**Hand-over note: observation quadcopter for army patrols**

I visited the army's procurement office. It will tender for battery-electric quadcopters with a stabilised camera gimbal, for patrols that need to watch roads and tree lines from the air. One soldier carries, prepares and flies each aircraft. Expect 120 a year.

What they ask for:

- **Mass:** 8 kg at most, ready to fly.
- **Size:** 1.8 m at most across the rotor tips in flight. Packed, it goes into a vehicle locker 650 x 650 x 650 mm, complete with battery and camera. Packing and unpacking need no tools and leave no loose parts.
- **Endurance:** 0.7 hours in hover on one battery.
- **Camera:** they supply a 30x zoom block, 50 x 54 x 81 mm, 185 g, 12 V, 4 W, with four M2.5 threads in one side. It must be protected from weather.
- **View:** from straight down to 25 degrees above the horizon, and 130 degrees to either side of the nose. The horizon stays level when the aircraft banks 35 degrees.
- **Landing:** on rough grass and slopes of up to 15 degrees. At least 120 mm stays free under the camera, wherever it points.
- **Battery:** changed in the field by hand, with gloves on, and impossible to fit backwards. It charges on their present 25.2 V chargers for six lithium-ion cells in series.
- **Safety:** no rotor may start until someone arms the aircraft at the aircraft itself.
- **Climate:** -20 to 45 °C outdoors, with dust and light rain.

The tender is scored on measured flights, so every figure above will be checked on a delivered aircraft. Processes and suppliers are ours to choose.

# The design

## What the limits mean in newtons

I budget 6.2 kg, or 61 N in hover. For control in gusts each rotor gives up to 38 N, 152 N in all. The load cases are:

- **Arm root:** the rotor is 359 mm from the fold, so 38 N x 0.359 m = 13.6 N m. I rate the lock at 30 N m to cover knocks.
- **Leg:** 60 N at one foot, three times its share of 8 kg.
- **Handle:** 8 kg with a factor of two for jerks, about 160 N.

## Getting 1.6 m into a 650 mm locker

Motors stand 1,000 mm apart on the diagonal and carry 620 mm rotors. Neighbouring tips pass 87 mm apart. Three choices settle the layout.

| Choice | Option | Result |
|---|---|---|
| Arms | **Fold down** | Thrust presses the joint shut; nothing comes off |
| | Fold level, beside the hub | Pins are 206 mm apart, but each arm reaches 395 mm, so neighbours collide unless set at two heights |
| | Pull out of sockets | Four loose arms, against the brief |
| Battery | **On top** | Free to slide out rearward |
| | Between hub and camera | Camera 77 mm lower; longer legs spread the feet to about 670 mm, too wide for the locker |
| | Inside the hub | 71 mm of pack over 45 mm of boards nearly doubles the hub's 60 mm height |
| Gimbal, from the airframe inward | **Yaw, roll, pitch** | Three separate axes when looking straight down |
| | Yaw, pitch, roll | Looking down, roll lines up with yaw and one axis is lost |
| | Yaw and pitch only | The horizon tilts with the aircraft |

The legs are fixed under the arms, splayed 40 degrees. An arm on a level pin would swing into its leg, so the pin leans 20 degrees. The arm tube then passes the leg tube with about 17 mm to spare, and the folded pods hang about 15 mm above level ground.

## The fold and its lock

A tongue turns on a 4 mm hardened pin in a fork. The pin lies about 8.5 mm below the arm's axis, so thrust closes the plug's flange onto the fork's ears. A hand-tightened collar, M36 x 1.5, draws the flange home. About seven turns free it; it then slides up the tube and stays there by the drag of its O-ring.

At 30 N m the most loaded of the fork's four M4 screws takes 30,000 x 11.3 / 312.5 = 1.1 kN. The 25 x 21 mm carbon tube has a section modulus of 770 mm³, so it sees about 39 MPa.

Wires run inside the arm and pass above the pin. A bow in the root block supplies the 20 mm that a fold draws.

## Rotors and energy

The four discs cover 1.21 m². Ideal hover power at 61 N is 276 W; at 45 % from battery to air that is about 620 W.

Each direct-drive motor turns 180 rpm/V, which is 0.053 N m/A.

| | Needed | Available |
|---|---|---|
| Hover, 2,000 rpm | 0.5 N m | 0.9 N m rated |
| Full thrust, 3,200 rpm | 1.3 N m | 24 A x 0.053 = 1.3 N m, no reserve: more needs a larger motor |

Back-EMF at 3,200 rpm is 17.8 V, below the pack's 21.6 V nominal. Near 3 V a cell only 18 V is left, less the drop under load, so full thrust is lost: the autopilot must land before that, at a voltage still to be measured. Two 696 bearings carry the shaft, and a screw in its lower end takes the thrust.

A blade weighs about 37 g and pulls 570 N at 3,200 rpm, or 9 MPa across its 62 mm² eye. Blades fold on steel bushes.

Twenty-four 6 Ah cells, six in series and four in parallel, give 518 Wh. Four motors at 24 A draw 96 A and the electronics 2 A more, too near the 100 A fuse: a larger one, with plug and board to suit, or a lower current limit has to be chosen.

## Keeping the picture steady

Three motors, 42 mm across, drive the gimbal directly. Each gives 0.7 A x 0.19 N m/A = 0.13 N m at peak and 0.08 N m rated. Reaching 90 degrees/s in 0.1 s takes 15.7 rad/s²:

| Axis | Estimated inertia | Torque |
|---|---|---|
| Yaw | 0.003 kg m² | 0.05 N m |
| Roll | 0.0018 kg m² | 0.03 N m |
| Pitch | 0.0013 kg m² | 0.02 N m |

The rest covers imbalance, which a brass weight and a steel side cover keep small. Looms run through the motors' hollow shafts. Twelve silicone balls between two plates separate the gimbal from rotor vibration. An aluminium cradle leads the zoom block's 4 W into the lens barrel.

## Pieces at 120 aircraft a year

Most pieces are needed 120 to 480 times a year, so only blades, lamp lenses and feet get moulds.

| Pieces | Material | Process and what it asks |
|---|---|---|
| Hub plates, deck, damping plates, rotor caps | 7075-T6 sheet | Laser; flat, plain holes |
| Root blocks, pods, leg brackets, gimbal arms | 6061-T6 | Milling; inside corners to suit cutters |
| Rotor hubs | 7075-T6 | Milling; outline and holes from one side |
| Forks, arm plugs, ferrules | 7075-T6 | Turning, then cross features |
| Collars, motor bases and bells, yaw housing, barrel | 6061-T6 | Turning; bearing seats held close |
| Shafts, blade bushes | Stainless 303 | Turning |
| Hub walls, tray, latch, battery case and lid | ASA | Filament printing; orientation set by the load or by supports |
| Camera housing | Resin | Resin printing, painted |
| Blades; lenses; feet | PA6-GF30; PC; EPDM | Moulding; 960, 480 and 480 a year |
| Battery bus plates | Copper, 0.3 mm | Laser, then laser-welded to the cells |
| Handle anchors, zoom cradle | 5052-H32 | Laser and bend |

Carbon tubes, bearings, windings, magnets, cells, radio, plugs and speed controllers are bought.

## Power, wiring and arming

The battery's plug is the main disconnect. A power board splits the current to the arms and makes separate fused supplies for payload, radio link and autopilot, so a short in the gimbal leaves the link running. A guarded button on the rear wall arms the aircraft: one press sets a circuit on the autopilot board that lets the motor commands through. The button springs back, and the circuit clears when the rotors next stop, when they haven't started within a minute of the press, or when the power goes off, whereas a latching switch could be left on after a flight. The compass sits low in one rear leg, away from the flight currents.

## Assembly and service

Motors and arms are built first, then joined to the root blocks and the bottom plate. Boards and walls follow, then the top plate with handle and tray. Legs and gimbal come next, and balanced rotors last. The gimbal comes off with four screws, one plug and its safety lanyard. A leg comes off with one bolt; the one with the compass also needs its lead freed.

## Check against the brief

| Target | Verdict |
|---|---|
| 8 kg | Met on the 6.2 kg budget; adding up the pieces gives an estimate near 7.1 kg, still to be weighed |
| 1.8 m across tips | Met: 1.62 m |
| 650 mm locker, no tools or loose parts | Met: 580 x 580 x 553 mm |
| 0.7 h hover | **Missed** at 7.1 kg: about 760 W, so four fifths of 518 Wh lasts 33 minutes. At 6.2 kg it would last 40, still short of the 42 asked |
| Customer's zoom block | Met in size: the cradle is drawn for 50 x 54 x 81 mm. Its holes, 34 x 28 mm apart, are assumed until the office gives the threads' places; weather protection to be tested |
| View and level horizon | Travel met with the aircraft level: pitch 100 down and 30 up, yaw 150 each way. **Missed** where the airframe is in the way: front legs 45 degrees to either side, with motors and the much wider rotor discs above them from 19 degrees up, and the antenna 90 degrees to the left. In a 35 degree bank, roll's 45 keeps the horizon level when looking ahead. **Missed** in that bank when looking to the low side: the camera's aim stops 5 degrees below the horizon, and on the high side 25 short of straight down. Question to the office: is the full view needed in a bank? It takes 35 + 90 = 125 degrees down and 35 + 25 = 60 up, where the barrel would strike the yaw arm |
| 120 mm under the camera | Met: its farthest corner swings 87 mm from a centre 220 mm up, leaving 133 mm |
| 15 degree slope | Met standing: feet 277 mm from the middle, mass below 450 mm, tips past 31 degrees; touchdown on a slope to be tested |
| Battery change | Met: thumb latch, hand plug, keyed shoe; gloves to be tried |
| 25.2 V charger | Met in voltage and cell count; the lead from the pack to their chargers isn't in the model yet, as the office has still to name their plug |
| Arming at the aircraft | Met: the rotors can start only after a press of the button, and once they have stopped, or haven't started within a minute, they need a new press. A latching switch would miss this if left on after a flight |
| -20 to 45 °C, dust, light rain | To be tested; the hub's joints have no gaskets, so they must be sealed or the boards lacquered first |

Known weak spots:

- Endurance comes first. The 1.8 m limit leaves room for larger rotors, but they would pass closer together or need longer arms and legs. Less mass or more cells must join them: 518 Wh allows only 0.8 x 518 / 0.7 = 592 W. The mix has to be worked out within 8 kg, 1.8 m, the locker and the motors' 1.3 N m, since a larger rotor of the same shape takes more torque for the same thrust.
- An arm's first bending mode is estimated near 40 Hz, between hover (34 Hz, or 36 at 7.1 kg) and top speed (53 Hz). Rotors are therefore balanced to 10 g mm, and the arms need a vibration test; if it confirms the mode, tube and root must be stiffened to lift it past 53 Hz.
- Fixed legs and the antenna cross the picture at some headings when the camera looks level, and motors and rotors when it looks up. The pilot can turn the aircraft, but whether that will do is a question to the office; if not, legs and antenna must move aside in flight and the camera hang lower.
- Folded arms hang by their own weight, without a catch. Each needs a captive one, or it can swing against its leg on the road.
- Full battery current is for bursts only, because the protection board heats up. A thermistor on it, in the path of the current, has the autopilot ease the thrust; the temperature at which that must begin has to be measured.

## Short flights and limits to settle

The model that follows has neither the endurance changes nor a gimbal that looks 60 degrees up and 125 down. The protection board's temperature limit, still to be measured, the fuse, the landing voltage and the arms' vibration hold up its release for any flight; the endurance changes and the office's answers on the view, the zoom block's threads and the chargers' plug hold up its release for the tender.

design.py (build123d, millimetres) builds the pieces and their assembly, and ends with product, the parts list, where each made piece names the folder of its shop programs. Its other words: bodies: what moves as one, the first standing still; joins: how the copies of a body hold; joints: a tree, each at 0 in the pose drawn; after: joints that move first; holds_by: the pair that keeps a setting, or hand, or load; loose: taken away before the rest moves; stops: copies that meet at the end of a range; springs: their two ends; cables: drawn only; order: each copy with the way it comes from, and how far; show: about six seconds of the product at work; comes_out: pulls right out; yearly: how many are made in a year; spec: the ratings, loads, sizes and flows of such a product; drives: what moves each axis; tools: tool points with their payload; balances: it walks, flies, swims or balances; tolerances: datums, sizes and fits that matter, by piece. Part 1 of 4:

FILE: design.py
"""Observation quadcopter: four folding arms, folding rotors, a slide-in battery and a three-axis zoom gimbal. The nose is -y."""

import functools
from math import atan2, cos, degrees, hypot, pi, radians, sin, sqrt, tan

from build123d import *


def polar(radius, angle):
    return radius * cos(radians(angle)), radius * sin(radians(angle))


def ring_of(diameter, count, first=0):
    return [polar(diameter / 2, first + 360 * k / count) for k in range(count)]


def corners(x, y):
    return [(-x, -y), (x, -y), (x, y), (-x, y)]


LOW = (Align.CENTER, Align.CENTER, Align.MIN)
HIGH = (Align.CENTER, Align.CENTER, Align.MAX)
PITCH = {2: 0.4, 2.5: 0.45, 3: 0.5, 4: 0.7, 10: 1}  # metric threads; M10 is the fine one
CLEAR = {2: 2.4, 2.5: 2.9, 3: 3.4, 4: 4.5}  # ISO 273 medium
SINK = 2.24  # an ISO 10642 head is this many diameters across
M3_DEPTH = 7.5  # of blind threads
BOND = 0.1  # glue line a side
BOARD = 1.6
LOOM, SLACK_BOW = 1.6, 20  # bundles of fine wire; how far the arms' leads hang below their way

# Hub
DIAGONALS = (225, 315, 45, 135)  # arms 1 and 2 are the front ones
HUB_Z, HUB_HALF, HUB_INSIDE = 363, 88, 60
PLATE = 1.5
FLOOR_Z = HUB_Z + PLATE
ROOF_Z = FLOOR_Z + HUB_INSIDE + PLATE
WALL, WALL_HALF, WALL_SCREW_X, WALL_SCREW_Z = 2.5, 55, 47, (17, 30, 43)
BLOCK_WIDTH, BLOCK_BACK, BLOCK_NECK, BLOCK_NOSE, BLOCK_TOE = 44, 84, 104, 128, 130
BLOCK_TOP, BLOCK_SHOULDER, BLOCK_EDGE = 27, 12, 6
BLOCK_WING, BLOCK_FILLET, WING_THREAD = 42, 6.5, 6.5
BLOCK_ROOM, BLOCK_FRONT = (40, -27, 24.5), 4.5  # width, floor and ceiling about the arm's axis; front wall
BLOCK_WINDOW, BLOCK_WINDOW_X, BLOCK_FLOOR = (34, 16), 104, 8  # lightens the floor
BLOCK_NOTCH, BLOCK_NOTCH_X = (30, 32), 85  # lightens the roof, under the top plate
BLOCK_SCREWS = [(90, -23), (90, 23)]
POST_SPOTS = corners(29, 62)
STACK_SPOTS = corners(42, 42)  # gimbal pillars below the floor, board standoffs above it
STACK_LOW, STACK_HIGH, MOUNT_HEIGHT = 10, 20, 10
AUTOPILOT, AUTOPILOT_SPOTS = (56, 56), corners(30.5 / 2, 30.5 / 2)  # the 30.5 mm M3 flight-controller pattern
POWER_Z = FLOOR_Z + STACK_LOW
DECK_Z = POWER_Z + BOARD + STACK_HIGH
AUTOPILOT_Z = DECK_Z + PLATE + MOUNT_HEIGHT
RADIO, RADIO_Y, RADIO_SPOTS = (46, 28, 15), 68, [(-17, 0), (17, 0)]
GNSS_AT, GNSS_D, GNSS_SPOTS, GNSS_MAST = (-68, 26), 38, [(0, -12), (0, 12)], 80  # its antenna stands level with the battery's top
COMPASS_LEG, COMPASS, COMPASS_RISE, LEAD_HOLE = 3, (8.8, 30), 25, 6
COMPASS_HOLE = polar(76, DIAGONALS[COMPASS_LEG])
GIMBAL_PORT, PORT_THREAD, PORT_TOP, PIGTAIL = (-70, 0), 8, 10, 4.5  # an M8 socket to IEC 61076-2-104, and the cable of its plug
LEAD_D, LEAD_X, LEAD_GAP, LEAD_Z = 8, 7, 10, 401
POWER_BOARD, POWER_INLET, INLET_HOLE = (112, 100), [(LEAD_X + way * LEAD_GAP / 2, -40) for way in (-1, 1)], 4.4  # minus, then plus
DATA_RISE, SWITCH_Z, COAX_X = 5.2, 35, 64
LEAD_GROMMET, LEAD_GRIP = (14.4, 2.5), 0.4  # width and thickness; how much it squeezes each lead
CHIN_HALF, CHIN_OUT, PILOT_Z = 30, 16, 11
CHIN_POCKET, CHIN_POCKET_X = (14, 19, 12), 19.5  # either side of the camera

# Arms
ARM_Z, DIHEDRAL, MOTOR_REACH = 389, 4, 504
ARM_D, ARM_WALL = 25, 2  # carbon
CANT = 20  # the fold pin leans so that the arm passes its leg
FORK_THREAD, FORK_PITCH, FORK_BODY, KNUCKLE_D, KNUCKLE_END = 36, 1.5, 10.5, 32, 25
FORK_PILOT, FORK_BORE, FORK_BOLTS, FORK_TAPPED = 18, 14, ring_of(25, 4, 45), 8.7
PIN_D, PIN_Y, PIN_Z, PIN_FACE, PIN_FACE_D = 4, -9, 17.5, 11, 6
PIN_PRESS, CROSS_PIN_D, TUBE_HOLE = 0.02, 3, 3.1
TONGUE, BUSH_D, BUSH_FLANGE = 10, 5.5, 0.75
FORK_SLOT = TONGUE + 2 * BUSH_FLANGE + 0.1
HEEL, HEEL_SLANT = 6.1, 15  # from the pin to the tongue's flat heel, which ends the fold on the slot's floor, clear of the thread
SLOT_FLOOR = PIN_Z - HEEL
EAR_R = KNUCKLE_END - PIN_Z - 0.2
TUBE_START, PLUG_END, PLUG_BORE, CROSS_PIN_Z, FLANGE_LEAD_IN = 28, 68, 18, 48, 1
WIRE_WAY, WIRE_WAY_Y, WIRE_BUSH = 10, 2.5, (8, 0.7)  # a grommet lines the way: its bore and its lips
COLLAR_D, COLLAR_END, COLLAR_TRAVEL, FLUTES, FLUTE_D, FLUTE_DEPTH, FLUTE_START = 41, 32, 60, 12, 6, 1, 6

# Motor pods and lamps, about the motor's axis at the height of the tube's
POD_D, POD_TOP, POD_RIM, POD_BEVEL = 74, 5, -13, 5
SOCKET_AF, SOCKET_MOUTH, SOCKET_BACK, SOCKET_DEPTH, STUD_X = 29, -74, -43, 29, -59
POD_WALL, POD_CEILING, POD_VAULT_D, PILOT_DEPTH, LENS_THREAD, STUD_D = 1.8, 2.5, 63, 1.2, 7.3, 3
POD_WAY, POD_WAY_Z, PHASE_HOLE, PHASE_AT = 10, -6.4, 7.5, (4, 22)
ARM_LENGTH = MOTOR_REACH + SOCKET_MOUTH + SOCKET_DEPTH - BLOCK_NOSE - TUBE_START
ESC, ESC_PAD = (40, 24, 7), 1
LAMP_BOARD_D, LENS_SPOTS, LENS_DEPTH, LENS_WALL = 68, ring_of(54, 3), 13.5, 1.8
GASKET, GASKET_SQUEEZE, LENS_WASHER = 1, 0.2, 0.5

# Rotor motors, from the top of the pod
FOOT_D, BELL_D, BELL_LOW, BELL_TOP, BOSS_D, BOSS_TOP = 32, 78, 8, 26, 28, 35
MOTOR_BOLTS, MOTOR_THREAD, MOTOR_PILOT = ring_of(25, 4, 45), 6.5, 18
STATOR_D, STATOR_BORE, STATOR_Z, STATOR_STACK, MAGNET_D = 68, 24, 12.5, 7, 75.6
BELL_ROOF, BASE_TOP, BEARING_Z = 24, 22.5, (4, 17.5)  # a wave spring between the roof and the upper bearing preloads the pair
BEARING_696, BEARING_688 = (6, 15, 5), (8, 16, 5)  # bore, outside, width
BEARING_PRESS, BEARING_SLIDE = 0.01, 0.01  # the middles of N7 in the seats and of g6 on the shafts
VENTS, VENT_RADII, SPOKE = 6, (17, 35), 6

# Rotors, from the top of the bell
ROTOR_D, PIVOT_X, ROOT_R, ROOT_THICK = 620, 28, 10, 4.5
ROTOR_ANGLES = (-22, 32, -5, 32)  # where the blades stand, from +x
HUB_PLATE, HUB_CAP, HUB_BOSS, SHAFT_HEAD = 3, 2, 20, 10
ROTOR_BOLTS, BLADE_BUSH, SLIP_WASHER, WAVE_GAP = [(-10, 0), (10, 0)], 6, 0.5, 0.6
HUB_GAP = SLIP_WASHER + ROOT_THICK + WAVE_GAP
SHANK, GATE_FLAT = 12, 0.6
# distance from the rotor's axis, leading edge, chord, thickness, pitch angle, rise; 270 mm of pitch
BLADE_ROWS = [(55, 11, 27, 4.4, 10, 0), (70, 14, 41, 4.3, 19, 0), (85, 17, 51, 4.2, 22, 0), (100, 18, 54, 4, 22, 0), (130, 18, 52, 3.5, 18, 0), (160, 17, 48, 3.1, 15, 0),
              (190, 15, 43, 2.7, 13, 0), (220, 13, 38, 2.3, 11, 0), (250, 11, 32, 2, 10, 0), (275, 8, 27, 1.7, 9, 1), (292, 4, 22, 1.5, 8, 2), (303, -2, 16, 1.3, 8, 4), (ROTOR_D / 2, -10, 8, 1.1, 8, 6)]
BLADE_EDGE, CAMBER = 0.9, 0.035  # the edges' land is as thin as the mould fills

# Legs, along their axis from the underside of the hub
SPLAY, LEG_ROOT, LEG_D, LEG_LENGTH = 40, 99, 11, 404
LEG_WALL = 1  # carbon
BRACKET_NOSE, BRACKET_WIDTH, BRACKET_FLANGE, STRUT, HEEL_RIB = 42, 15, (88, 31, 3), 6.5, (6, 4)
BRACKET_SCREWS = [(x, y) for x in (97, 120) for y in (-11.5, 11.5)]
LEG_SOCKET, LEG_SOCKET_DEPTH, LEG_BOLT, LEG_BOLT_HOLE = 10, 35, 28, 3.2
FERRULE_D, FERRULE_LENGTH, FERRULE_PLUG = 15, 16, 30
FERRULE_BORE, FERRULE_FLOOR = 5, 4  # lightens plug and collar
FERRULE_WAY, FERRULE_WAY_Z, FERRULE_SPOT, FERRULE_SLEEVE = 4.1, 7, (6, 0.7), (3, 5.5)  # for the compass's lead: its hole, the spot face, and the sleeve's bore and length
SHOE_D, SHOE_LENGTH, SHOE_SOLE, SHOE_ROUND, SHOE_CHAMFER = 21, 27, 5.7, 5, 3
SHOE_GRIP = 0.5

# Battery, from the middle of its underside
PACK_Z, PACK, PACK_WALL, PACK_ROUND = 450, (88, 200, 71), 2, 3
CELL_D, CELL_LENGTH, CELL_COLUMNS, CELL_ROWS = 21.6, 70.2, 8, 3  # 21700 cells in their sleeves
BARRIER, TERMINAL_RING = (12, 70, 0.3), (11.5, 20.5, 0.3)  # insulating paper between the series groups, and round each plus pole
CELL_PITCH = CELL_D + BARRIER[2]
BUS, BUS_MARGIN, HOLDER, HOLDER_REACH, HOLDER_POST = 0.3, 6, 2, 10, 9.1
BUS_TAB, TAB_SLOT = 0.5, (1, 13)  # the terminals' tabs, as a share of the cells' pitch, are soldered into slots of the board
HOLDER_HALF = (CELL_COLUMNS - 1) * CELL_PITCH / 2 + CELL_D / 2 + 3
CELL_Y = PACK[1] / 2 - PACK_WALL - HOLDER_HALF - 0.2
MONITOR, MONITOR_Y = (75, 62), CELL_Y - HOLDER_HALF  # the board lies on the holders' front ends
MONITOR_CHIP, MONITOR_CHIP_AT = (3.2, 1.6, 0.8), (-16, -12)  # the board's thermistor, in the current's path from the tabs to the socket
MONITOR_PAD, MONITOR_PAD_AT = (30, 36, 4), (-12, 11)  # sticks the board to the first cells, and parts it from their cans
LINER, CUSHION = (68, 170, 0.3), (50, 160, 2)  # under and over the block of cells
CORE_HEIGHT = (CELL_ROWS - 1) * CELL_PITCH + CELL_D
CORE_Z = PACK_WALL + LINER[2] + CORE_HEIGHT / 2
RIB, RIB_Z, LID_LIP, LID_HOLE = 1.6, (5, 65), (1.5, 4), 5
LID_STOPS = [(-11, 5), (14, 10)]  # middle above the board's centre, and height; they miss its tabs and plugs
LID_STOP_X, LID_STOP_PLAY, LID_STOP_LEAD_IN = 34, 0.2, 1
PLUG_Z, PLUG, KEY_AT, KEY, VENT_AT, VENT = 19.5, (22, 16, 30), (0, 63), (44, 10), (-25, 36), (18, 19)
SOCKET, SOCKET_PIN, CONTACT = (22, 14, 21), (4, 3), (6, 12)  # its body, its solder pins and the plug's contacts
DOVETAIL, DOVETAIL_HALF, DOVETAIL_Y, DOVETAIL_PLAY = 6, 24, (-70, 66), 0.3
RAIL_GAP, CROSS_BAR, LEAD_IN = 30, 10, (12, 3, 1.5)  # between the shoe's two rails; their bar; the length, side and rise of nose and mouth
TRAY_HALF, TRAY_Y, TRAY_WINDOWS = 35, (-78, 84), (-38, 0, 38)
TRAY_HEIGHT = PACK_Z - ROOF_Z - 0.4
TRAY_BED = PACK_Z - ROOF_Z - DOVETAIL
KEY_BLOCK, KEY_BLOCK_X, BUMPER, BUMPER_SQUEEZE = (6, 14, 5.4), 11, (5, 4), 0.8  # the rails pass these blocks, the bar stops on their bumpers
KEY_BLOCK_Y = DOVETAIL_Y[1] - CROSS_BAR - BUMPER[1] + BUMPER_SQUEEZE
TRAY_PAD, TRAY_PAD_SPOTS, TRAY_PAD_SUNK = (10, 14, 3), corners(28, 46), 1.6  # they lift the shoe against the groove's flanks
LATCH_PIVOT, LATCH_WIDTH, LATCH_LOW, LATCH_END, LATCH_CATCH, LATCH_PLAY = (18, 13), 14, 7, 112, 4, 0.1
SPRING_Y, SPRING_D, SPRING_WIRE, SPRING_COILS, SPRING_FITTED, SPRING_FREE = 56, 7.6, 0.9, 6, 14, 18.5

# Handle
HANDLE_Y, STRAP, STRAP_WIDTH, STRAP_Z, STRAP_LEG = -19, 3, 20, 438, 63
STRAP_CORNER, STRAP_TURN, STRAP_FLAT, STRAP_CROWN = 40, 66, 4, 125
STRAP_ARCH = [(STRAP_CORNER, STRAP_TURN, STRAP_FLAT), (STRAP_CROWN, 180 - 2 * STRAP_TURN, STRAP_FLAT), (STRAP_CORNER, STRAP_TURN, STRAP_LEG)]  # radius, angle, straight after it
STRAP_HALF = STRAP_CORNER * (1 - cos(radians(STRAP_TURN))) + STRAP_FLAT * sin(radians(STRAP_TURN)) + STRAP_CROWN * cos(radians(STRAP_TURN))
ANCHOR, ANCHOR_WIDTH, ANCHOR_HEIGHT, ANCHOR_FOOT, ANCHOR_BEND, ANCHOR_CORNER = 3, 24, 48, 22, 3, 4
STRAP_HOLES, ANCHOR_SPOTS, STRAP_CLAMP = (10, 28), [(-14, -6), (-14, 6)], 2

# Antenna
ANTENNA_AT, ANTENNA_SLANT, ANTENNA_D, ANTENNA_LENGTH, ANTENNA_BLOCK = (86, 341), 43, 13, 246, 20
ANTENNA_SCREWS, SOCKET_SHANK, SOCKET_THREAD, COAX_WAY = [(81, -5), (81, 5)], 10, 12, 40

# Gimbal
CAMERA_Z, DAMPER_Z, DAMPER_GAP, DAMPER_D, DAMPER_NECK, CLUSTER_R = 220, 328, 16, 15, 8, 18
UPPER_Z = DAMPER_Z + PLATE + DAMPER_GAP
DAMPER_SPOTS = [(x + dx, y + dy) for x, y in STACK_SPOTS for dx, dy in ring_of(21, 3, degrees(atan2(y, x)) + 60)]
LANYARD_AT = polar(80, DIAGONALS[0])
PIGTAIL_HOLE, PIGTAIL_CONE = 16, 3  # a hollow cone grips the gimbal's cable this far up, so that its cores can spread to the plug below
CAN_D, CAN_LOW, COLUMN_D = 78, 305, 46
CAN_WALL, CAN_FLOOR, CAN_LEDGE, CAN_SCREWS, CONTROLLER_SPOTS = 1.4, 1.5, 317, ring_of(67, 4), ring_of(53, 4)
CONTROLLER_THREAD, CAN_POCKET = 4.3, (49, 307.5)  # the floor is lightened outside this diameter, down to this height
AXIS_NAMES, AXIS_RANGES, OVERRUN = ("yaw", "roll", "pitch"), ([-150, 150], [-45, 45], [-100, 30]), 2  # from the airframe inward; the stops stand this far beyond each range
AXIS_D, AXIS_LENGTH, AXIS_RECESS, AXIS_PILOT = 42, 24, (29, 4.5), (10, 2)  # the recess and the shaft's head centre each motor on its links
AXIS_BOLTS, OUTPUT_BOLTS = [polar(16.8, a) for a in (-105, 0, 105)], [polar(9, a) for a in (-130, 0, 130)]  # uneven, so that they fit one way only
BASE_GRIP, OUTPUT_GRIP, HEAD_ROOM = 3, 4, 5.2  # under the heads of these screws, and their counterbore
AXIS_BEARING_Z, AXIS_TOP, AXIS_ROOF = (6.5, 14), 19, 20.5  # a wave spring between the roof and the outer bearing preloads the pair
AXIS_STATOR, AXIS_MAGNET_D, AXIS_BORE = (20, 34, 11, 5.5), 39, 5.5
ENCODER, ENCODER_HOLES, AXIS_LEAD_AT = (28.4, 14, 1), [(0, -11.5), (0, 11.5)], (12.4, 0)
ENCODER_MAGNET, ENCODER_MAGNET_Z, PLUG_ROOM = (13, 4), 1, (26, 5.5)  # the magnet's diameter and height; the room for the loom's plug behind each base
AXIS_FLANGE, AXIS_SKIRT, AXIS_STEP, AXIS_LEAD_D = 2.2, 6, 7.5, 2.5
STOP_D, STOP_LENGTH, STOP_Z, STOP_ANGLE, STOP_SEAT, SKIRT_Z = 3, 6, 4, 180, 5.2, 2.7  # a pin in the base runs in a gap of the bell's skirt
BELL_CLOCKS, STOP_SENSES = (0, 135, 180), (1, -1, 1)  # each bell's angle to its base at rest, and the way its pin then runs
LINK_WIDTH, GROOVE, GROOVE_CUTTER = 22, (5, 2.6), 25  # of the two arms; the harness is bedded in silicone in a groove along their outsides
YAW_RISE, YAW_ARM, YAW_KNEES, YAW_TIP, KNEE_R, YAW_DIP = 67, 9, (15, 32), (4, 4.5), 6.5, (5.5, 7.5)  # behind the camera
ROLL_ARM, ROLL_REAR, ROLL_SIDE, ROLL_BEND, LINK_END, ROLL_SPIGOT = 8, 55, -53, 20, 13, 1.2  # behind the camera and on its far side
YAW_Z, YAW_REAR = CAMERA_Z + YAW_RISE, ROLL_REAR + ROLL_ARM + AXIS_LENGTH
HEAD_X, BALL_R, DRUM_R, DRUM_HALF, DRUM_ROUND, CHIN_SLANT, DRUM_WALL = 3, 52, 53, 50, 14, 30, 2
MOUTH_Y, MOUTH_R, RIM_R, RIM_LIP = -25, 41, 48.5, 1.5
CHEEK, CHEEK_R, CHEEK_FRONT, CARD_AT, CARD_D = 3, 27, -11, (16, 2), 10
CHEEK_SPOTS = [polar(21, -55), polar(21, 55), (-4, 0)]
FOAM, FOAM_FITTED, BUSH = 1.2, 0.8, (3.5, 4)  # the head's two gaskets, and the cover's threaded bushes
BREATHER_AT = (24, -3)
WEIGHT, WEIGHT_Y, WEIGHT_SEAT, WEIGHT_PLAY = (40, 6), 45.5, 1, 0.3  # behind the zoom block, it balances the barrel about the pitch axis
BARREL_FRONT, BARREL_NOSE_R, BARREL_R, WINDOW_D, WINDOW = -74, 42, 46.5, 79, 1.1
SKID, SKID_Z, SKID_ANGLE = (14, 3), 10, 30
CRADLE, CRADLE_RING, CRADLE_BEND, CRADLE_TONGUE, CRADLE_SPOTS = 3, (37.5, 44.3), 3, (40, 53), ring_of(81, 4, 45)  # carries the zoom block, and its heat into the barrel
WELL, WELL_GRIP = (5.6, 8), 3.5  # the cradle's screws lie in wells that open to the rear
ZOOM, ZOOM_BACK, ZOOM_SPOTS = (50, 54, 81), 33, [(y, z) for y in (-12, 22) for z in (-14, 14)]

# Frames
FLIP = Rot(180, 0, 0)
ALONG_X = Plane.YZ.location
SIDES = [Rot(0, 0, a) for a in DIAGONALS]
ARM_IN_BLOCK = Pos(0, 0, ARM_Z - FLOOR_Z) * Rot(0, -DIHEDRAL, 0)
KNUCKLE_IN_ARM = Pos(BLOCK_NOSE, 0, 0) * ALONG_X * Rot(0, 0, CANT)
LEG_IN_BRACKET = Pos(LEG_ROOT, 0, 0) * Rot(0, 180 - SPLAY, 0)
BLOCKS = [side * Pos(0, 0, FLOOR_Z) for side in SIDES]
ARMS = [block * ARM_IN_BLOCK for block in BLOCKS]
KNUCKLES = [arm * KNUCKLE_IN_ARM for arm in ARMS]
PODS = [arm * Pos(MOTOR_REACH, 0, 0) for arm in ARMS]
MOTORS = [pod * Pos(0, 0, POD_TOP) for pod in PODS]
BELLS = [motor * Rot(0, 0, angle - a) for motor, angle, a in zip(MOTORS, ROTOR_ANGLES, DIAGONALS)]
ROTORS = [bell * Pos(0, 0, BOSS_TOP) for bell in BELLS]
PIVOTS = [rotor * Rot(0, 0, a) * Pos(PIVOT_X, 0, HUB_PLATE) for rotor in ROTORS for a in (0, 180)]
BLADES = [pivot * Pos(0, 0, SLIP_WASHER + ROOT_THICK / 2) for pivot in PIVOTS]
BRACKETS = [side * Pos(0, 0, HUB_Z) for side in SIDES]
LEGS = [bracket * LEG_IN_BRACKET * Pos(0, 0, BRACKET_NOSE) for bracket in BRACKETS]
WALLS = [Rot(0, 0, a) * Pos(0, WALL - HUB_HALF, FLOOR_Z) * Rot(90, 0, 0) for a in (0, 90, 270, 180)]  # front, two sides, rear
ANCHORS = [Pos(0, HANDLE_Y, ROOF_Z) * Rot(0, 0, a) * Pos(STRAP_HALF, 0, 0) for a in (0, 180)]
BATTERY = Pos(0, 0, PACK_Z)
PACK_FACE = BATTERY * Pos(0, -PACK[1] / 2, 0) * Rot(90, 0, 0)
MONITOR_SEAT = BATTERY * Pos(0, MONITOR_Y, CORE_Z) * Rot(90, 0, 0)
SOCKET_AT = (LEAD_X, PLUG_Z - CORE_Z)
PLUG_SEAT = MONITOR_SEAT * Pos(*SOCKET_AT, BOARD + SOCKET[2])
CORE = BATTERY * Pos(0, CELL_Y, CORE_Z)
CORE_ENDS = [CORE * Rot(0, 0, a) * ALONG_X * Pos(0, 0, CELL_LENGTH / 2) for a in (0, 180)]
TRAY = Pos(0, 0, ROOF_Z)
ANTENNA_IN_BLOCK = Pos(ANTENNA_AT[0], 0, ANTENNA_AT[1] - HUB_Z) * Rot(0, 180 - ANTENNA_SLANT, 0)
ANTENNA = Pos(0, 0, HUB_Z) * ANTENNA_IN_BLOCK
CAMERA = Pos(0, 0, CAMERA_Z)
YAW_MOTOR = CAMERA * Plane((0, 0, YAW_RISE + AXIS_LENGTH), (0, -1, 0), (0, 0, -1)).location
ROLL_IN_CAMERA = Plane((0, ROLL_REAR + ROLL_ARM, 0), (0, 0, -1), (0, 1, 0)).location * Rot(0, 0, -BELL_CLOCKS[1])
PITCH_IN_CAMERA = Plane((ROLL_SIDE + AXIS_LENGTH, 0, 0), (0, 1, 0), (-1, 0, 0)).location
AXES = [YAW_MOTOR, CAMERA * ROLL_IN_CAMERA, CAMERA * PITCH_IN_CAMERA]
AXIS_BELLS = [axis * Rot(0, 0, angle) for axis, angle in zip(AXES, BELL_CLOCKS)]
OUTPUTS = [CAMERA.inverse() * bell * Pos(0, 0, AXIS_LENGTH) for bell in AXIS_BELLS]  # the bells' faces, about the camera's centre
HEAD = CAMERA * Pos(HEAD_X, 0, 0)
MOUTH = Pos(0, MOUTH_Y, 0) * Rot(90, 0, 0)
BARREL = HEAD * MOUTH
ZOOM_SEAT = HEAD * Pos(0, ZOOM_BACK, 0) * Rot(90, 0, 0)
ZOOM_SIDE = Pos(ZOOM[0] / 2, 0, 0) * ALONG_X
CHEEK_FACE = Pos(DRUM_HALF, 0, 0) * ALONG_X
WEIGHT_FACE = Pos(0, WEIGHT_Y, 0) * Rot(90, 0, 0)
CHEEK_SEAT = HEAD * CHEEK_FACE * Pos(0, 0, FOAM_FITTED)
PORT = Pos(*GIMBAL_PORT, FLOOR_Z)


def on(frames, spots, z=0, turn=Location()):
    """The places at these spots and this height in each of the frames."""
    return [frame * Pos(x, y, z) * turn for frame in frames for x, y in spots]


def in_plan(frames, spots):
    """Where these spots of each frame lie, seen from above."""
    return [(place.position.X, place.position.Y) for place in on(frames, spots)]


def on_diagonals(spots):
    return in_plan(SIDES, spots)


def turned(outside, inside=None):
    """The half section of a round piece, from (radius, z) points that rise along its outside and along its bore."""
    inside = inside or [(0, outside[0][1]), (0, outside[-1][1])]
    return Face(Wire.make_polygon([(r, 0, z) for r, z in outside + inside[::-1]]))


def rounded_polygon(points, radius):
    with BuildSketch() as sketch:
        Polygon(*points, align=None)
        fillet(sketch.vertices(), radius)
    return sketch.sketch


def hull_of_discs(a, b):
    """Two discs (x, y, radius) with the web between their tangents."""
    heading, lean = degrees(atan2(b[1] - a[1], b[0] - a[0])), degrees(atan2(a[2] - b[2], sqrt(hypot(b[0] - a[0], b[1] - a[1]) ** 2 - (a[2] - b[2]) ** 2)))
    rim = lambda disc, angle: Vector(disc[:2]) + Vector(polar(disc[2], heading + angle))
    with BuildSketch() as sketch:
        with BuildLine():
            Line(rim(a, lean - 90), rim(b, lean - 90))
            ThreePointArc(rim(b, lean - 90), rim(b, 0), rim(b, 90 - lean))
            Line(rim(b, 90 - lean), rim(a, 90 - lean))
            ThreePointArc(rim(a, 90 - lean), rim(a, 180), rim(a, lean - 90))
        make_face()
    return sketch.sketch


def tapped(d, depth):
    """A blind thread down from the present places, with its core hole two pitches deeper and the drill's point."""
    core, floor = (d - PITCH[d]) / 2, -depth - 2 * PITCH[d]
    add(Solid.revolve(turned([(core, floor), (core, -depth), (d / 2, -depth), (d / 2, 0)], [(0, floor - 0.6 * core), (0, 0)]), 360, Axis.Z), mode=Mode.SUBTRACT)


def bored(d, depth):
    """A flat-bottomed hole down from the present places."""
    Cylinder(d / 2, depth, align=HIGH, mode=Mode.SUBTRACT)


def countersunk(d, depth):
    bored(CLEAR[d], depth)
    Cone(0, SINK * d / 2, SINK * d / 2, align=HIGH, mode=Mode.SUBTRACT)


def at_height(spots, z, turn=Location()):
    return Locations(*on([Location()], spots, z, turn))


# Hub


def plate_outline(lobes):
    """The hub's square; its corners run out under the root blocks, or stop short of their noses."""
    half, notch = BLOCK_WIDTH / 2, HUB_HALF * sqrt(2) - BLOCK_WIDTH / 2
    corner = [(notch, -half), (BLOCK_TOE, -half), (BLOCK_TOE, half), (notch, half)] if lobes else [(notch, -half), (notch, half)]
    return rounded_polygon(on_diagonals(corner), 3)


def make_bottom_plate():
    with BuildPart() as plate:
        with BuildSketch():
            add(plate_outline(lobes=True))
            with Locations(*on_diagonals(BLOCK_SCREWS + BRACKET_SCREWS), *POST_SPOTS, *STACK_SPOTS, *ANTENNA_SCREWS, *[(x, RADIO_Y + y) for x, y in RADIO_SPOTS], LANYARD_AT):
                Circle(CLEAR[3] / 2, mode=Mode.SUBTRACT)
            with Locations(GIMBAL_PORT):
                Circle(PORT_THREAD / 2 + 0.1, mode=Mode.SUBTRACT)
            with Locations(COMPASS_HOLE):
                Circle(LEAD_HOLE / 2, mode=Mode.SUBTRACT)
            with Locations((COAX_X, 0)):  # antenna lead
                Circle(5, mode=Mode.SUBTRACT)
        extrude(amount=PLATE)
    return plate.part


def make_top_plate():
    with BuildPart() as plate:
        with BuildSketch():
            add(plate_outline(lobes=False))
            anchors = in_plan(ANCHORS, ANCHOR_SPOTS)
            with Locations(*on_diagonals(BLOCK_SCREWS), *POST_SPOTS, *anchors, (0, SPRING_Y), *[(GNSS_AT[0] + x, GNSS_AT[1] + y) for x, y in GNSS_SPOTS]):
                Circle(CLEAR[3] / 2, mode=Mode.SUBTRACT)
            with Locations(GNSS_AT):  # receiver lead
                Circle(LEAD_HOLE / 2, mode=Mode.SUBTRACT)
        extrude(amount=PLATE)
    return plate.part


def block_plan():
    """The root block from above: a nose along the arm, and two wings that carry the hub's walls."""
    half, face = BLOCK_WIDTH / 2, (HUB_HALF - WALL) * sqrt(2)
    wing = BLOCK_WING * sqrt(2)
    side = [(BLOCK_TOE + 1, half), (face - half, half), ((face + wing) / 2, (face - wing) / 2), (BLOCK_BACK, BLOCK_BACK - wing)]
    with BuildSketch() as plan:
        Polygon(*side, *[(x, -y) for x, y in side[::-1]], align=None)
        fillet([v for v in plan.vertices() if abs(v.X - side[1][0]) < 0.01], BLOCK_FILLET)
    return plan.sketch


def block_nose():
    """The nose seen along the arm, with its round shoulders; it runs on below the block."""
    with BuildSketch() as nose:
        with Locations((0, BLOCK_TOP)):
            Rectangle(BLOCK_WIDTH, HUB_INSIDE + 10, align=(Align.CENTER, Align.MAX))
        fillet(nose.vertices().group_by(Axis.Y)[-1], BLOCK_SHOULDER)
    return nose.sketch


def block_room():
    width, floor, ceiling = BLOCK_ROOM
    with BuildSketch() as room:
        with Locations((0, (floor + ceiling) / 2)):
            RectangleRounded(width, ceiling - floor, 8.5)
    return room.sketch


def block_window(size, x):
    with BuildSketch() as window:
        with Locations((x, 0)):
            RectangleRounded(*size, 5.5)
    return window.sketch


WING_SCREWS = [Rot(0, 0, 45 * way) * Pos(HUB_HALF - WALL, -way * WALL_SCREW_X, z) * ALONG_X for way in (-1, 1) for z in WALL_SCREW_Z]


def make_root_block():
    across = ARM_IN_BLOCK * ALONG_X
    with BuildPart() as nose:
        extrude(Plane(across).offset(BLOCK_NECK) * block_nose(), BLOCK_NOSE - BLOCK_NECK)
        front = nose.faces().sort_by(Axis.X)[-1]
        fillet(front.edges().sort_by(Axis.Z)[1:], BLOCK_EDGE)
        with Locations(across * Pos(0, 0, BLOCK_NECK)):
            Box(100, 100, 40, align=HIGH)
    with BuildPart() as block:
        extrude(block_plan(), HUB_INSIDE)
        add(nose.part, mode=Mode.INTERSECT)
        extrude(Plane(across).offset(BLOCK_NOSE - BLOCK_FRONT) * block_room(), -50, mode=Mode.SUBTRACT)
        with Locations(ARM_IN_BLOCK * KNUCKLE_IN_ARM):
            bored(FORK_PILOT, BLOCK_FRONT)
            Cone(FORK_PILOT / 2 - 0.5, FORK_PILOT / 2 + 0.3, 0.8, align=HIGH, mode=Mode.SUBTRACT)
            with Locations(*FORK_BOLTS):
                bored(CLEAR[4], BLOCK_FRONT)
        with at_height(BLOCK_SCREWS, HUB_INSIDE):
            tapped(3, M3_DEPTH)
        with at_height(BLOCK_SCREWS, 0, FLIP):
            tapped(3, M3_DEPTH)
        with at_height(BRACKET_SCREWS, BLOCK_FLOOR):
            bored(3, BLOCK_FLOOR)
        extrude(block_window(BLOCK_WINDOW, BLOCK_WINDOW_X), BLOCK_FLOOR, mode=Mode.SUBTRACT)
        extrude(Plane.XY.offset(HUB_INSIDE) * block_window(BLOCK_NOTCH, BLOCK_NOTCH_X), -BLOCK_FLOOR, mode=Mode.SUBTRACT)
        with Locations(*WING_SCREWS):
            tapped(3, WING_THREAD)
    return block.part


def wall_blank():
    """A wall's plate between the hub plates: z points out, and the ends are bevelled to meet the root blocks."""
    with BuildPart() as wall:
        with BuildSketch(Plane.XZ):
            end = [(WALL_HALF - 3.5, 0), (WALL_HALF, WALL - 1), (WALL_HALF, WALL)]
            Polygon(*end, *[(-x, z) for x, z in end[::-1]], align=None)
        extrude(amount=-(HUB_INSIDE - 0.4))
        with Locations(*[(x, y - 0.2, WALL) for x in (-WALL_SCREW_X, WALL_SCREW_X) for y in WALL_SCREW_Z]):
            bored(CLEAR[3], WALL)
    return wall.part.moved(Pos(0, 0.2, 0))


def make_side_wall():
    with BuildPart() as wall:
        add(wall_blank())
        with BuildSketch(Plane.XY.offset(WALL)):
            with Locations((0, HUB_INSIDE / 2)):
                RectangleRounded(76, 44, 6)
                RectangleRounded(68, 36, 3, mode=Mode.SUBTRACT)
                with GridLocations(17, 0, 3, 1):
                    Rectangle(3, 40)
        extrude(amount=1.5)
    return wall.part


def make_rear_wall():
    with BuildPart() as wall:
        add(wall_blank())
        with Locations((0, SWITCH_Z, WALL)):
            Cylinder(11, 8, align=LOW)  # guard round the arming button
            Cylinder(9, 8, align=LOW, mode=Mode.SUBTRACT)
            bored(7.3, WALL)
    return wall.part


def make_front_wall():
    with BuildPart() as wall:
        add(wall_blank())
        with BuildSketch(Plane.YZ):  # the chin that holds the pilot's camera
            Polygon((0.2, WALL), (27, WALL), (23, WALL + CHIN_OUT), (-3, WALL + CHIN_OUT), (-6, WALL + 8), align=None)
        chin = extrude(amount=CHIN_HALF, both=True, mode=Mode.PRIVATE)
        add(chin.chamfer(5, None, chin.faces().sort_by(Axis.Z)[-1].edges().filter_by(Axis.Y)))
        with Locations((0, PILOT_Z, 0)):
            Box(19.3, 19.3, 12, align=LOW, mode=Mode.SUBTRACT)
            Cylinder(7.2, WALL + CHIN_OUT, align=LOW, mode=Mode.SUBTRACT)
            with GridLocations(2 * CHIN_POCKET_X, 0, 2, 1):
                Box(*CHIN_POCKET, align=LOW, mode=Mode.SUBTRACT)
        with BuildSketch(Plane((LEAD_X, LEAD_Z - FLOOR_Z, WALL))):  # strain relief for the battery leads
            SlotCenterToCenter(LEAD_GAP, LEAD_D + 9)
        extrude(amount=5)
        with Locations(*[(LEAD_X + way * LEAD_GAP / 2, LEAD_Z - FLOOR_Z, WALL + 5) for way in (-1, 1)]):
            bored(LEAD_D + 0.4, WALL + 5)
        with Locations((LEAD_X, LEAD_Z - FLOOR_Z - DATA_RISE, WALL + 5)):
            bored(2.6, WALL + 5)
        with BuildSketch(Plane((LEAD_X, LEAD_Z - FLOOR_Z, 0))):  # the grommet's pocket
            SlotCenterToCenter(LEAD_GAP, LEAD_GROMMET[0])
        extrude(amount=LEAD_GROMMET[1], mode=Mode.SUBTRACT)
    return wall.part


def make_lead_grommet():
    """Grips the battery leads; a pull on them seats it against the wall."""
    with BuildPart() as bush:
        with BuildSketch():
            SlotCenterToCenter(LEAD_GAP, LEAD_GROMMET[0] + LEAD_GRIP)
            with GridLocations(LEAD_GAP, 0, 2, 1):
                Circle((LEAD_D - LEAD_GRIP) / 2, mode=Mode.SUBTRACT)
            with Locations((0, -DATA_RISE)):
                Circle(1, mode=Mode.SUBTRACT)
        extrude(amount=LEAD_GROMMET[1])
    return bush.part


def make_avionics_deck():
    with BuildPart() as deck:
        with BuildSketch() as plan:
            RectangleRounded(42, 42, 5)
            for angle in (45, 135):
                SlotCenterToCenter(2 * hypot(*STACK_SPOTS[0]), 11, rotation=angle)
            with Locations(*STACK_SPOTS, *AUTOPILOT_SPOTS):
                Circle(CLEAR[3] / 2, mode=Mode.SUBTRACT)
            Circle(13, mode=Mode.SUBTRACT)
        extrude(amount=PLATE)
    return deck.part


def bare_board(size, spots):
    with BuildPart() as board:
        with BuildSketch():
            RectangleRounded(*size, 3)
            with Locations(*spots):
                Circle(3.2 / 2, mode=Mode.SUBTRACT)
        extrude(amount=BOARD)
    return board.part


def make_power_board():
    with BuildPart() as board:
        add(bare_board(POWER_BOARD, STACK_SPOTS))
        with at_height(POWER_INLET, BOARD):
            bored(INLET_HOLE, BOARD)
    return board.part


def make_autopilot_board():
    return bare_board(AUTOPILOT, AUTOPILOT_SPOTS)


def antenna_block_side():
    lip = [(ANTENNA_IN_BLOCK * Pos(x, 0, 0)).position for x in (10, -10)]
    return rounded_polygon([(58, 0), (58, -7), (lip[0].X - 6, lip[0].Z + 3), *[(p.X, p.Z) for p in lip], (HUB_HALF, 0)], 1)


def make_antenna_block():
    with BuildPart() as block:
        extrude(Plane.XZ * antenna_block_side(), ANTENNA_BLOCK / 2, both=True)
        with Locations(ANTENNA_IN_BLOCK):
            bored(10, SOCKET_THREAD)
            bored(10 - PITCH[10], COAX_WAY)
        with at_height(ANTENNA_SCREWS, 0):
            tapped(3, M3_DEPTH)
    return block.part


# Arms

FORK_OUTSIDE = [(FORK_PILOT / 2 - 0.42, -3), (FORK_PILOT / 2 - 0.02, -2.6), (FORK_PILOT / 2 - 0.02, 0), (FORK_THREAD / 2 - 0.8, 0), (FORK_THREAD / 2, 0.8), (FORK_THREAD / 2, FORK_BODY - 0.8),
                (FORK_THREAD / 2 - 0.8, FORK_BODY), (KNUCKLE_D / 2, FORK_BODY), (KNUCKLE_D / 2, KNUCKLE_END - 0.5), (KNUCKLE_D / 2 - 0.5, KNUCKLE_END)]
FORK_INSIDE = [(FORK_BORE / 2 + 0.5, -3), (FORK_BORE / 2, -2.5), (FORK_BORE / 2, KNUCKLE_END)]
HINGE = Pos(0, PIN_Y, PIN_Z) * ALONG_X


def ear_relief():
    """What comes off the ears' lower corners, seen along the pin, so that the plug's flange swings round them."""
    with BuildSketch() as relief:
        with BuildLine():
            arc = CenterArc((PIN_Y, PIN_Z), EAR_R, 90, 80)
            Polyline(arc @ 1, (-KNUCKLE_D, (arc @ 1).Y), (-KNUCKLE_D, KNUCKLE_END + 1), (PIN_Y + 12, KNUCKLE_END + 1), arc @ 0)
        make_face()
    return relief.sketch


def make_hinge_fork():  # under the collar
    with BuildPart() as fork:
        revolve(turned(FORK_OUTSIDE, FORK_INSIDE), Axis.Z)
        with Locations((0, 0, SLOT_FLOOR)):
            Box(FORK_SLOT, FORK_THREAD, KNUCKLE_END, align=LOW, mode=Mode.SUBTRACT)
        extrude(Plane.YZ * ear_relief(), KNUCKLE_D, both=True, mode=Mode.SUBTRACT)
        with Locations(HINGE):
            Cylinder((PIN_D - PIN_PRESS) / 2, KNUCKLE_D, mode=Mode.SUBTRACT)
        with Locations(HINGE * Pos(0, 0, PIN_FACE)):
            Cylinder(PIN_FACE_D / 2, 10, align=LOW, mode=Mode.SUBTRACT)
        with at_height(FORK_BOLTS, 0, FLIP):
            tapped(4, FORK_TAPPED)
    return fork.part


PLUG_R = ARM_D / 2 - ARM_WALL - BOND
PLUG_OUTSIDE = [(KNUCKLE_D / 2, KNUCKLE_END), (KNUCKLE_D / 2, TUBE_START - FLANGE_LEAD_IN), (KNUCKLE_D / 2 - FLANGE_LEAD_IN, TUBE_START), (PLUG_R, TUBE_START), (PLUG_R, PLUG_END - 0.5),
                (PLUG_R - 0.5, PLUG_END)]


def tongue_edge(heel_end):
    """Seen along the pin: round the eye, out to the heel and along it."""
    eye, slant = TONGUE / 2, radians(HEEL_SLANT)
    with BuildLine() as edge:
        arc = CenterArc((PIN_Y, PIN_Z), eye, 0, HEEL_SLANT - 180)
        Polyline(arc @ 1, (PIN_Y - HEEL, PIN_Z + (HEEL - eye / cos(slant)) / tan(slant)), (PIN_Y - HEEL, heel_end))
    return edge.line


def make_arm_plug():  # under the collar and in the tube
    with BuildPart() as plug:
        revolve(turned(PLUG_OUTSIDE), Axis.Z)
        with Locations((0, PIN_Y - HEEL, KNUCKLE_END)):  # the heel's flat runs on across the flange
            Box(KNUCKLE_D, KNUCKLE_D, TUBE_START - KNUCKLE_END, align=(Align.CENTER, Align.MAX, Align.MIN), mode=Mode.SUBTRACT)
        with BuildSketch(Plane.YZ):
            with BuildLine():
                add(tongue_edge(KNUCKLE_END))
                Polyline((PIN_Y - HEEL, KNUCKLE_END), (PIN_Y + TONGUE / 2, KNUCKLE_END), (PIN_Y + TONGUE / 2, PIN_Z))
            make_face()
        extrude(amount=TONGUE / 2, both=True)
        with Locations(HINGE):
            Cylinder(BUSH_D / 2, TONGUE, mode=Mode.SUBTRACT)
        with Locations((0, 0, PLUG_END)):
            bored(PLUG_BORE, PLUG_END - TUBE_START - 1)
        with Locations((0, WIRE_WAY_Y, TUBE_START + 1)):
            bored(WIRE_WAY, TUBE_START + 1 - KNUCKLE_END)
        with Locations(Pos(0, 0, CROSS_PIN_Z) * ALONG_X):
            Cylinder((CROSS_PIN_D - PIN_PRESS) / 2, ARM_D, mode=Mode.SUBTRACT)
    return plug.part


COLLAR_OUTSIDE = [(COLLAR_D / 2 - 0.6, 0.8), (COLLAR_D / 2, 1.4), (COLLAR_D / 2, COLLAR_END - 9), (COLLAR_D / 2 - 5, COLLAR_END)]
COLLAR_RELIEF = (FORK_THREAD / 2 + 0.2, FORK_BODY + 0.5, FORK_BODY + 3.5)
COLLAR_MINOR, COLLAR_CONE = round(FORK_THREAD - 1.08 * FORK_PITCH, 1), 2  # behind the thread a cone leads the collar over the plug's flange
COLLAR_THROAT = [(COLLAR_MINOR / 2, COLLAR_RELIEF[2]), (KNUCKLE_D / 2 + 0.2, COLLAR_RELIEF[2] + COLLAR_CONE), (KNUCKLE_D / 2 + 0.2, TUBE_START), (ARM_D / 2 + 0.2, TUBE_START), (ARM_D / 2 + 0.2, COLLAR_END)]
COLLAR_CORD, COLLAR_GLAND, COLLAR_RING_Z = 1.5, (1.2, 2), (TUBE_START + COLLAR_END) / 2  # an O-ring drags on the tube, so that shaking doesn't undo the collar
FLUTE_SPOTS = ring_of(COLLAR_D + FLUTE_D - 2 * FLUTE_DEPTH, FLUTES)


def make_lock_collar():
    relief, low, high = COLLAR_RELIEF
    with BuildPart() as collar:
        revolve(turned(COLLAR_OUTSIDE, [(FORK_THREAD / 2, COLLAR_OUTSIDE[0][1]), (FORK_THREAD / 2, low), (relief, low), (relief, high), *COLLAR_THROAT]), Axis.Z)
        with at_height(FLUTE_SPOTS, COLLAR_END):
            bored(FLUTE_D, COLLAR_END - FLUTE_START)
        with Locations((0, 0, COLLAR_RING_Z)):
            Cylinder(ARM_D / 2 + COLLAR_GLAND[0], COLLAR_GLAND[1], mode=Mode.SUBTRACT)
    return collar.part


STUD_IN_TUBE = Rot(0, 0, -CANT) * Pos(0, -ARM_D / 2, MOTOR_REACH + STUD_X - BLOCK_NOSE - TUBE_START) * Rot(90, 0, 0)


def carbon_arm_tube():
    """Bought cut to length, with its three holes."""
    with BuildPart() as tube:
        with BuildSketch():
            Circle(ARM_D / 2)
            Circle(ARM_D / 2 - ARM_WALL, mode=Mode.SUBTRACT)
        extrude(amount=ARM_LENGTH)
        with Locations(Pos(0, 0, CROSS_PIN_Z - TUBE_START) * ALONG_X):
            Cylinder(TUBE_HOLE / 2, ARM_D + 1, mode=Mode.SUBTRACT)
        with Locations(STUD_IN_TUBE):
            bored(TUBE_HOLE, 3)
    return tube.part


# Pods and lamps


def pod_plan():
    with BuildSketch() as plan:
        Circle(POD_D / 2)
        Rectangle(-SOCKET_MOUTH, SOCKET_AF, align=(Align.MAX, Align.CENTER))
        fillet([v for v in plan.vertices() if SOCKET_BACK < v.X < 0], 6.5)
    return plan.sketch


def pod_room(diameter):
    """The room under the motor, with three lugs for the lens screws."""
    with BuildSketch() as room:
        Circle(diameter / 2)
        for x, y in LENS_SPOTS:
            add(hull_of_discs((x, y, 3), (2 * x, 2 * y, 3)), mode=Mode.SUBTRACT)
        fillet([v for v in room.vertices() if abs(hypot(v.X, v.Y) - diameter / 2) < 0.01], 3.2)
    return room.sketch


def socket_section():
    with BuildSketch() as section:
        RegularPolygon(SOCKET_AF / 2, 8, major_radius=False, rotation=22.5)
    return section.sketch


POD_ROOM_D, LAMP_SEAT, POD_VAULT = POD_D - 2 * POD_WALL, POD_RIM + BOARD, POD_TOP - POD_CEILING
POD_SPRING = POD_TOP - POD_BEVEL - 0.5
POD_ROOMS = [(POD_ROOM_D, LAMP_SEAT, POD_SPRING), (POD_VAULT_D + 2, POD_SPRING, POD_VAULT)]  # stepped under the bevel


def make_motor_pod():
    with BuildPart() as pod:
        extrude(Plane.XY.offset(POD_RIM) * pod_plan(), POD_TOP - POD_BEVEL - POD_RIM)
        with Locations((SOCKET_BACK, 0, 0)):
            Box(40, 40, 40, align=(Align.MAX, Align.CENTER, Align.CENTER), mode=Mode.SUBTRACT)
        with Locations((0, 0, POD_TOP)):
            Cone(POD_D / 2, POD_D / 2 - POD_BEVEL, POD_BEVEL, align=HIGH)
            bored(MOTOR_PILOT, PILOT_DEPTH)
        extrude(Plane.YZ.offset(SOCKET_MOUTH) * socket_section(), SOCKET_BACK - SOCKET_MOUTH)
        with Locations((0, 0, LAMP_SEAT)):
            bored(POD_ROOM_D, BOARD)
        for diameter, low, high in POD_ROOMS:
            extrude(Plane.XY.offset(low) * pod_room(diameter), high - low, mode=Mode.SUBTRACT)
        with Locations(Pos(SOCKET_MOUTH, 0, 0) * Rot(0, -90, 0)):
            bored(ARM_D + 2 * BOND, SOCKET_DEPTH)
            Cone(ARM_D / 2 - 0.5, ARM_D / 2 + 0.5, 1, align=HIGH, mode=Mode.SUBTRACT)
            with Locations((POD_WAY_Z, 0, 0)):
                bored(POD_WAY, -SOCKET_MOUTH - POD_ROOM_D / 2 + 3)
        with at_height(MOTOR_BOLTS, POD_VAULT, FLIP):
            countersunk(3, POD_CEILING)
        with at_height([PHASE_AT], POD_TOP):
            bored(PHASE_HOLE, POD_CEILING)
        with at_height(LENS_SPOTS, LAMP_SEAT, FLIP):
            tapped(2.5, LENS_THREAD)
        with at_height([(STUD_X, 0)], -SOCKET_AF / 2, FLIP):
            bored(STUD_D, 4)
    return pod.part


def make_lamp_board():
    with BuildPart() as board:
        with BuildSketch():
            Circle(LAMP_BOARD_D / 2)
            with Locations(*LENS_SPOTS):
                Circle(2.7 / 2, mode=Mode.SUBTRACT)
        extrude(amount=BOARD)
    return board.part


def make_lens_gasket():
    with BuildPart() as gasket:
        with BuildSketch():
            Circle(POD_D / 2)
            Circle(LAMP_BOARD_D / 2, mode=Mode.SUBTRACT)
        extrude(amount=GASKET)
    return gasket.part


def lens_dome(inset):
    """The lamp's dome from its rim up: a short drafted skirt, a round shoulder and a shallow crown."""
    rim, top = POD_D / 2 - inset, LENS_DEPTH - inset
    with BuildPart() as dome:
        with BuildSketch(Plane.XZ):
            with BuildLine():
                skirt = Line((rim, 0), (rim - 0.1, 3))
                shoulder = JernArc(skirt @ 1, skirt % 1, 8 - inset, 75)
                crown = Spline(shoulder @ 1, (0, top), tangents=(shoulder % 1, (-1, 0)))
                Polyline(crown @ 1, (0, 0), skirt @ 0)
            make_face()
        revolve(axis=Axis.Z)
    return dome.part


LENS_STOP, LENS_FLOOR = GASKET - GASKET_SQUEEZE, 2
LENS_BOSS = [(4, -LENS_STOP), (4.25, LENS_DEPTH)]
LENS_WELL = [(CLEAR[2.5] / 2, -LENS_STOP), (CLEAR[2.5] / 2, LENS_FLOOR - LENS_STOP), (2.55, LENS_FLOOR - LENS_STOP), (2.8, LENS_DEPTH)]

def lens_bosses():
    with BuildPart() as within:
        add(lens_dome(LENS_WALL / 2))
        Cylinder(POD_D / 2 - LENS_WALL, 2 * LENS_STOP, align=HIGH)
    with BuildPart() as bosses:
        with Locations(*LENS_SPOTS):
            add(Solid.revolve(turned(LENS_BOSS), 360, Axis.Z))
        add(within.part, mode=Mode.INTERSECT)
    return bosses.part


def lens_wells():
    return [Pos(x, y, 0) * Solid.revolve(turned(LENS_WELL), 360, Axis.Z) for x, y in LENS_SPOTS]


def make_lamp_lens():
    with BuildPart() as lens:
        add(lens_dome(0))
        add(lens_dome(LENS_WALL), mode=Mode.SUBTRACT)
        add(lens_bosses())
        add(lens_wells(), mode=Mode.SUBTRACT)
    return lens.part


# Rotor motors


def bearing_bores(bearing, heights, low, high):
    """Two bearing seats that open at either end of a tube, with the shoulder between them and their lead-ins."""
    r, width = (bearing[1] - BEARING_PRESS) / 2, bearing[2]
    return [(r + 0.3, low), (r, low + 0.3), (r, heights[0] + width), (r - 1, heights[0] + width), (r - 1, heights[1]), (r, heights[1]), (r, high - 0.3), (r + 0.3, high)]


SEAT_R = STATOR_BORE / 2 - 0.02
BASE_OUTSIDE = [(MOTOR_PILOT / 2 - 0.33, -1), (MOTOR_PILOT / 2 - 0.03, -0.7), (MOTOR_PILOT / 2 - 0.03, 0), (FOOT_D / 2 - 0.3, 0), (FOOT_D / 2, 0.3), (FOOT_D / 2, 9), (SEAT_R + 1.5, 11.5), (SEAT_R + 1.5, STATOR_Z),
                (SEAT_R, STATOR_Z), (SEAT_R, STATOR_Z + STATOR_STACK), (SEAT_R - 2.5, BASE_TOP)]
BASE_INSIDE = bearing_bores(BEARING_696, BEARING_Z, -1, BASE_TOP)


def make_motor_base():
    with BuildPart() as base:
        revolve(turned(BASE_OUTSIDE, BASE_INSIDE), Axis.Z)
        with at_height(MOTOR_BOLTS, 0, FLIP):
            tapped(3, MOTOR_THREAD)
    return base.part


MAGNET_Z, MAGNET_HEIGHT, SHAFT_HOLE = STATOR_Z - 1, STATOR_STACK + 2, BEARING_696[0] - BEARING_SLIDE - PIN_PRESS
BELL_OUTSIDE = [(BELL_D / 2, BELL_LOW), (BELL_D / 2, BELL_TOP - 1), (BELL_D / 2 - 1, BELL_TOP), (BOSS_D / 2, BELL_TOP), (BOSS_D / 2, BOSS_TOP - 0.5), (BOSS_D / 2 - 0.5, BOSS_TOP)]
BELL_INSIDE = [(MAGNET_D / 2 + 0.3, BELL_LOW), (MAGNET_D / 2, BELL_LOW + 0.3), (MAGNET_D / 2, MAGNET_Z + MAGNET_HEIGHT), (MAGNET_D / 2 - 0.8, MAGNET_Z + MAGNET_HEIGHT), (MAGNET_D / 2 - 0.8, BELL_ROOF),
               (SHAFT_HOLE / 2, BELL_ROOF), (SHAFT_HOLE / 2, BOSS_TOP)]


def bell_vents():
    with BuildSketch() as vents:
        Circle(VENT_RADII[1])
        Circle(VENT_RADII[0], mode=Mode.SUBTRACT)
        for k in range(VENTS // 2):
            Rectangle(BELL_D, SPOKE, rotation=360 * k / VENTS, mode=Mode.SUBTRACT)
        fillet(vents.vertices(), 3.2)
    return vents.sketch


def make_motor_bell():
    with BuildPart() as bell:
        revolve(turned(BELL_OUTSIDE, BELL_INSIDE), Axis.Z)
        extrude(Plane.XY.offset(BELL_ROOF) * bell_vents(), BELL_TOP - BELL_ROOF, mode=Mode.SUBTRACT)
        with at_height(ROTOR_BOLTS, BOSS_TOP):
            bored(3, BOSS_TOP - BELL_ROOF)
    return bell.part


SHAFT_R = (BEARING_696[0] - BEARING_SLIDE) / 2
SHAFT_OUTSIDE = [(SHAFT_R - 0.3, BEARING_Z[0]), (SHAFT_R, BEARING_Z[0] + 0.5), (SHAFT_R, BOSS_TOP), (SHAFT_HEAD / 2 - 0.02, BOSS_TOP), (SHAFT_HEAD / 2 - 0.02, BOSS_TOP + 2), (SHAFT_HEAD / 2 - 0.5, BOSS_TOP + 2.5)]
SHAFT_THREAD = 6.5


def make_motor_shaft():
    with BuildPart() as shaft:
        revolve(turned(SHAFT_OUTSIDE), Axis.Z)
        with at_height([(0, 0)], BEARING_Z[0], FLIP):
            tapped(3, SHAFT_THREAD)
    return shaft.part


def wound_stator(bore, outside, stack, slots, yoke):
    """A laminated core on z = 0 with a coil round each tooth."""
    share = pi * yoke / slots
    with BuildPart() as stator:
        with BuildSketch():
            Circle(outside / 2)
            Circle(outside / 2 - 1.2, mode=Mode.SUBTRACT)
            with PolarLocations(outside / 2, slots, 180 / slots):
                Rectangle(4, 1.6, mode=Mode.SUBTRACT)
            Circle(yoke / 2 + 0.3)
            Circle(bore / 2, mode=Mode.SUBTRACT)
            if yoke > bore + 12:
                with PolarLocations((yoke + bore) / 4 - 0.5, 6):
                    Circle((yoke - bore) / 4 - 2.5, mode=Mode.SUBTRACT)
        extrude(amount=stack)
        with BuildSketch(Plane.YZ.offset(yoke / 2)) as turn:
            with Locations((0, stack / 2)):
                RectangleRounded(0.85 * share, stack + 4, 0.35 * share)
        coil = extrude(turn.sketch, (outside - yoke) / 2 - 1, mode=Mode.PRIVATE)
        with PolarLocations(0, slots):
            add(coil)
    return stator.part


def magnet_ring(outside, inside, height, poles):
    """A steel flux ring with its magnets."""
    with BuildPart() as ring:
        with BuildSketch():
            Circle(outside / 2)
            Circle(inside / 2, mode=Mode.SUBTRACT)
            with PolarLocations(inside / 2, poles):
                Rectangle((outside - inside) * 0.6, 1.2, mode=Mode.SUBTRACT)
        extrude(amount=height)
    return ring.part


# Rotors


def rotor_plan():
    with BuildSketch() as plan:
        for way in (-1, 1):
            add(hull_of_discs((0, 0, BOSS_D / 2), (way * PIVOT_X, 0, ROOT_R - 1)))
    return plan.sketch


def rotor_boss():
    """The block between the blades; each blade folds until its shank meets it."""
    with BuildSketch() as boss:
        RectangleRounded(2 * (PIVOT_X - ROOT_R - 0.1), HUB_BOSS, 1)
    return boss.sketch


PIVOT_SPOTS, PIVOT_HOLE = [(-PIVOT_X, 0), (PIVOT_X, 0)], 4.2


def make_rotor_hub():
    with BuildPart() as hub:
        extrude(rotor_plan(), HUB_PLATE)
        extrude(rotor_boss(), HUB_PLATE + HUB_GAP)
        for spots, d in (([(0, 0)], SHAFT_HEAD), (ROTOR_BOLTS, CLEAR[3]), (PIVOT_SPOTS, PIVOT_HOLE)):
            with at_height(spots, HUB_PLATE + HUB_GAP):
                bored(d, HUB_PLATE + HUB_GAP)
    return hub.part


def make_rotor_cap():
    with BuildPart() as cap:
        extrude(rotor_plan(), HUB_CAP)
        for spots, d in ((ROTOR_BOLTS, CLEAR[3]), (PIVOT_SPOTS, CLEAR[4])):
            with at_height(spots, HUB_CAP):
                bored(d, HUB_CAP)
    return cap.part


BUSH_OUTSIDE, BUSH_INSIDE = [(BLADE_BUSH / 2, 0), (BLADE_BUSH / 2, HUB_GAP)], [(PIVOT_HOLE / 2, 0), (PIVOT_HOLE / 2, HUB_GAP)]


def make_blade_bush():
    with BuildPart() as bush:
        revolve(turned(BUSH_OUTSIDE, BUSH_INSIDE), Axis.Z)
    return bush.part


def blade_stations(hand):
    """For each section from shank to tip: the points of its upper and of its lower face, from leading to trailing edge."""
    shares = (0, 0.03, 0.1, 0.2, 0.35, 0.5, 0.65, 0.8, 0.9, 1)
    stations = [[[Vector(SHANK, hand * ROOT_R * (1 - 2 * s), way * ROOT_THICK / 2) for s in shares] for way in (1, -1)]]
    for radius, lead, chord, thick, pitch, rise in BLADE_ROWS:
        width = chord * cos(radians(pitch))
        middle = lambda s: rise + (0.35 - s) * chord * sin(radians(pitch)) + CAMBER * chord * (4 * s * (1 - s) - 0.9)
        half = lambda s: (BLADE_EDGE + (thick - BLADE_EDGE) * 2.6 * sqrt(s) * (1 - s)) / 2
        stations.append([[Vector(radius - PIVOT_X, hand * (lead - s * width), middle(s) + way * half(s)) for s in shares] for way in (1, -1)])
    return stations
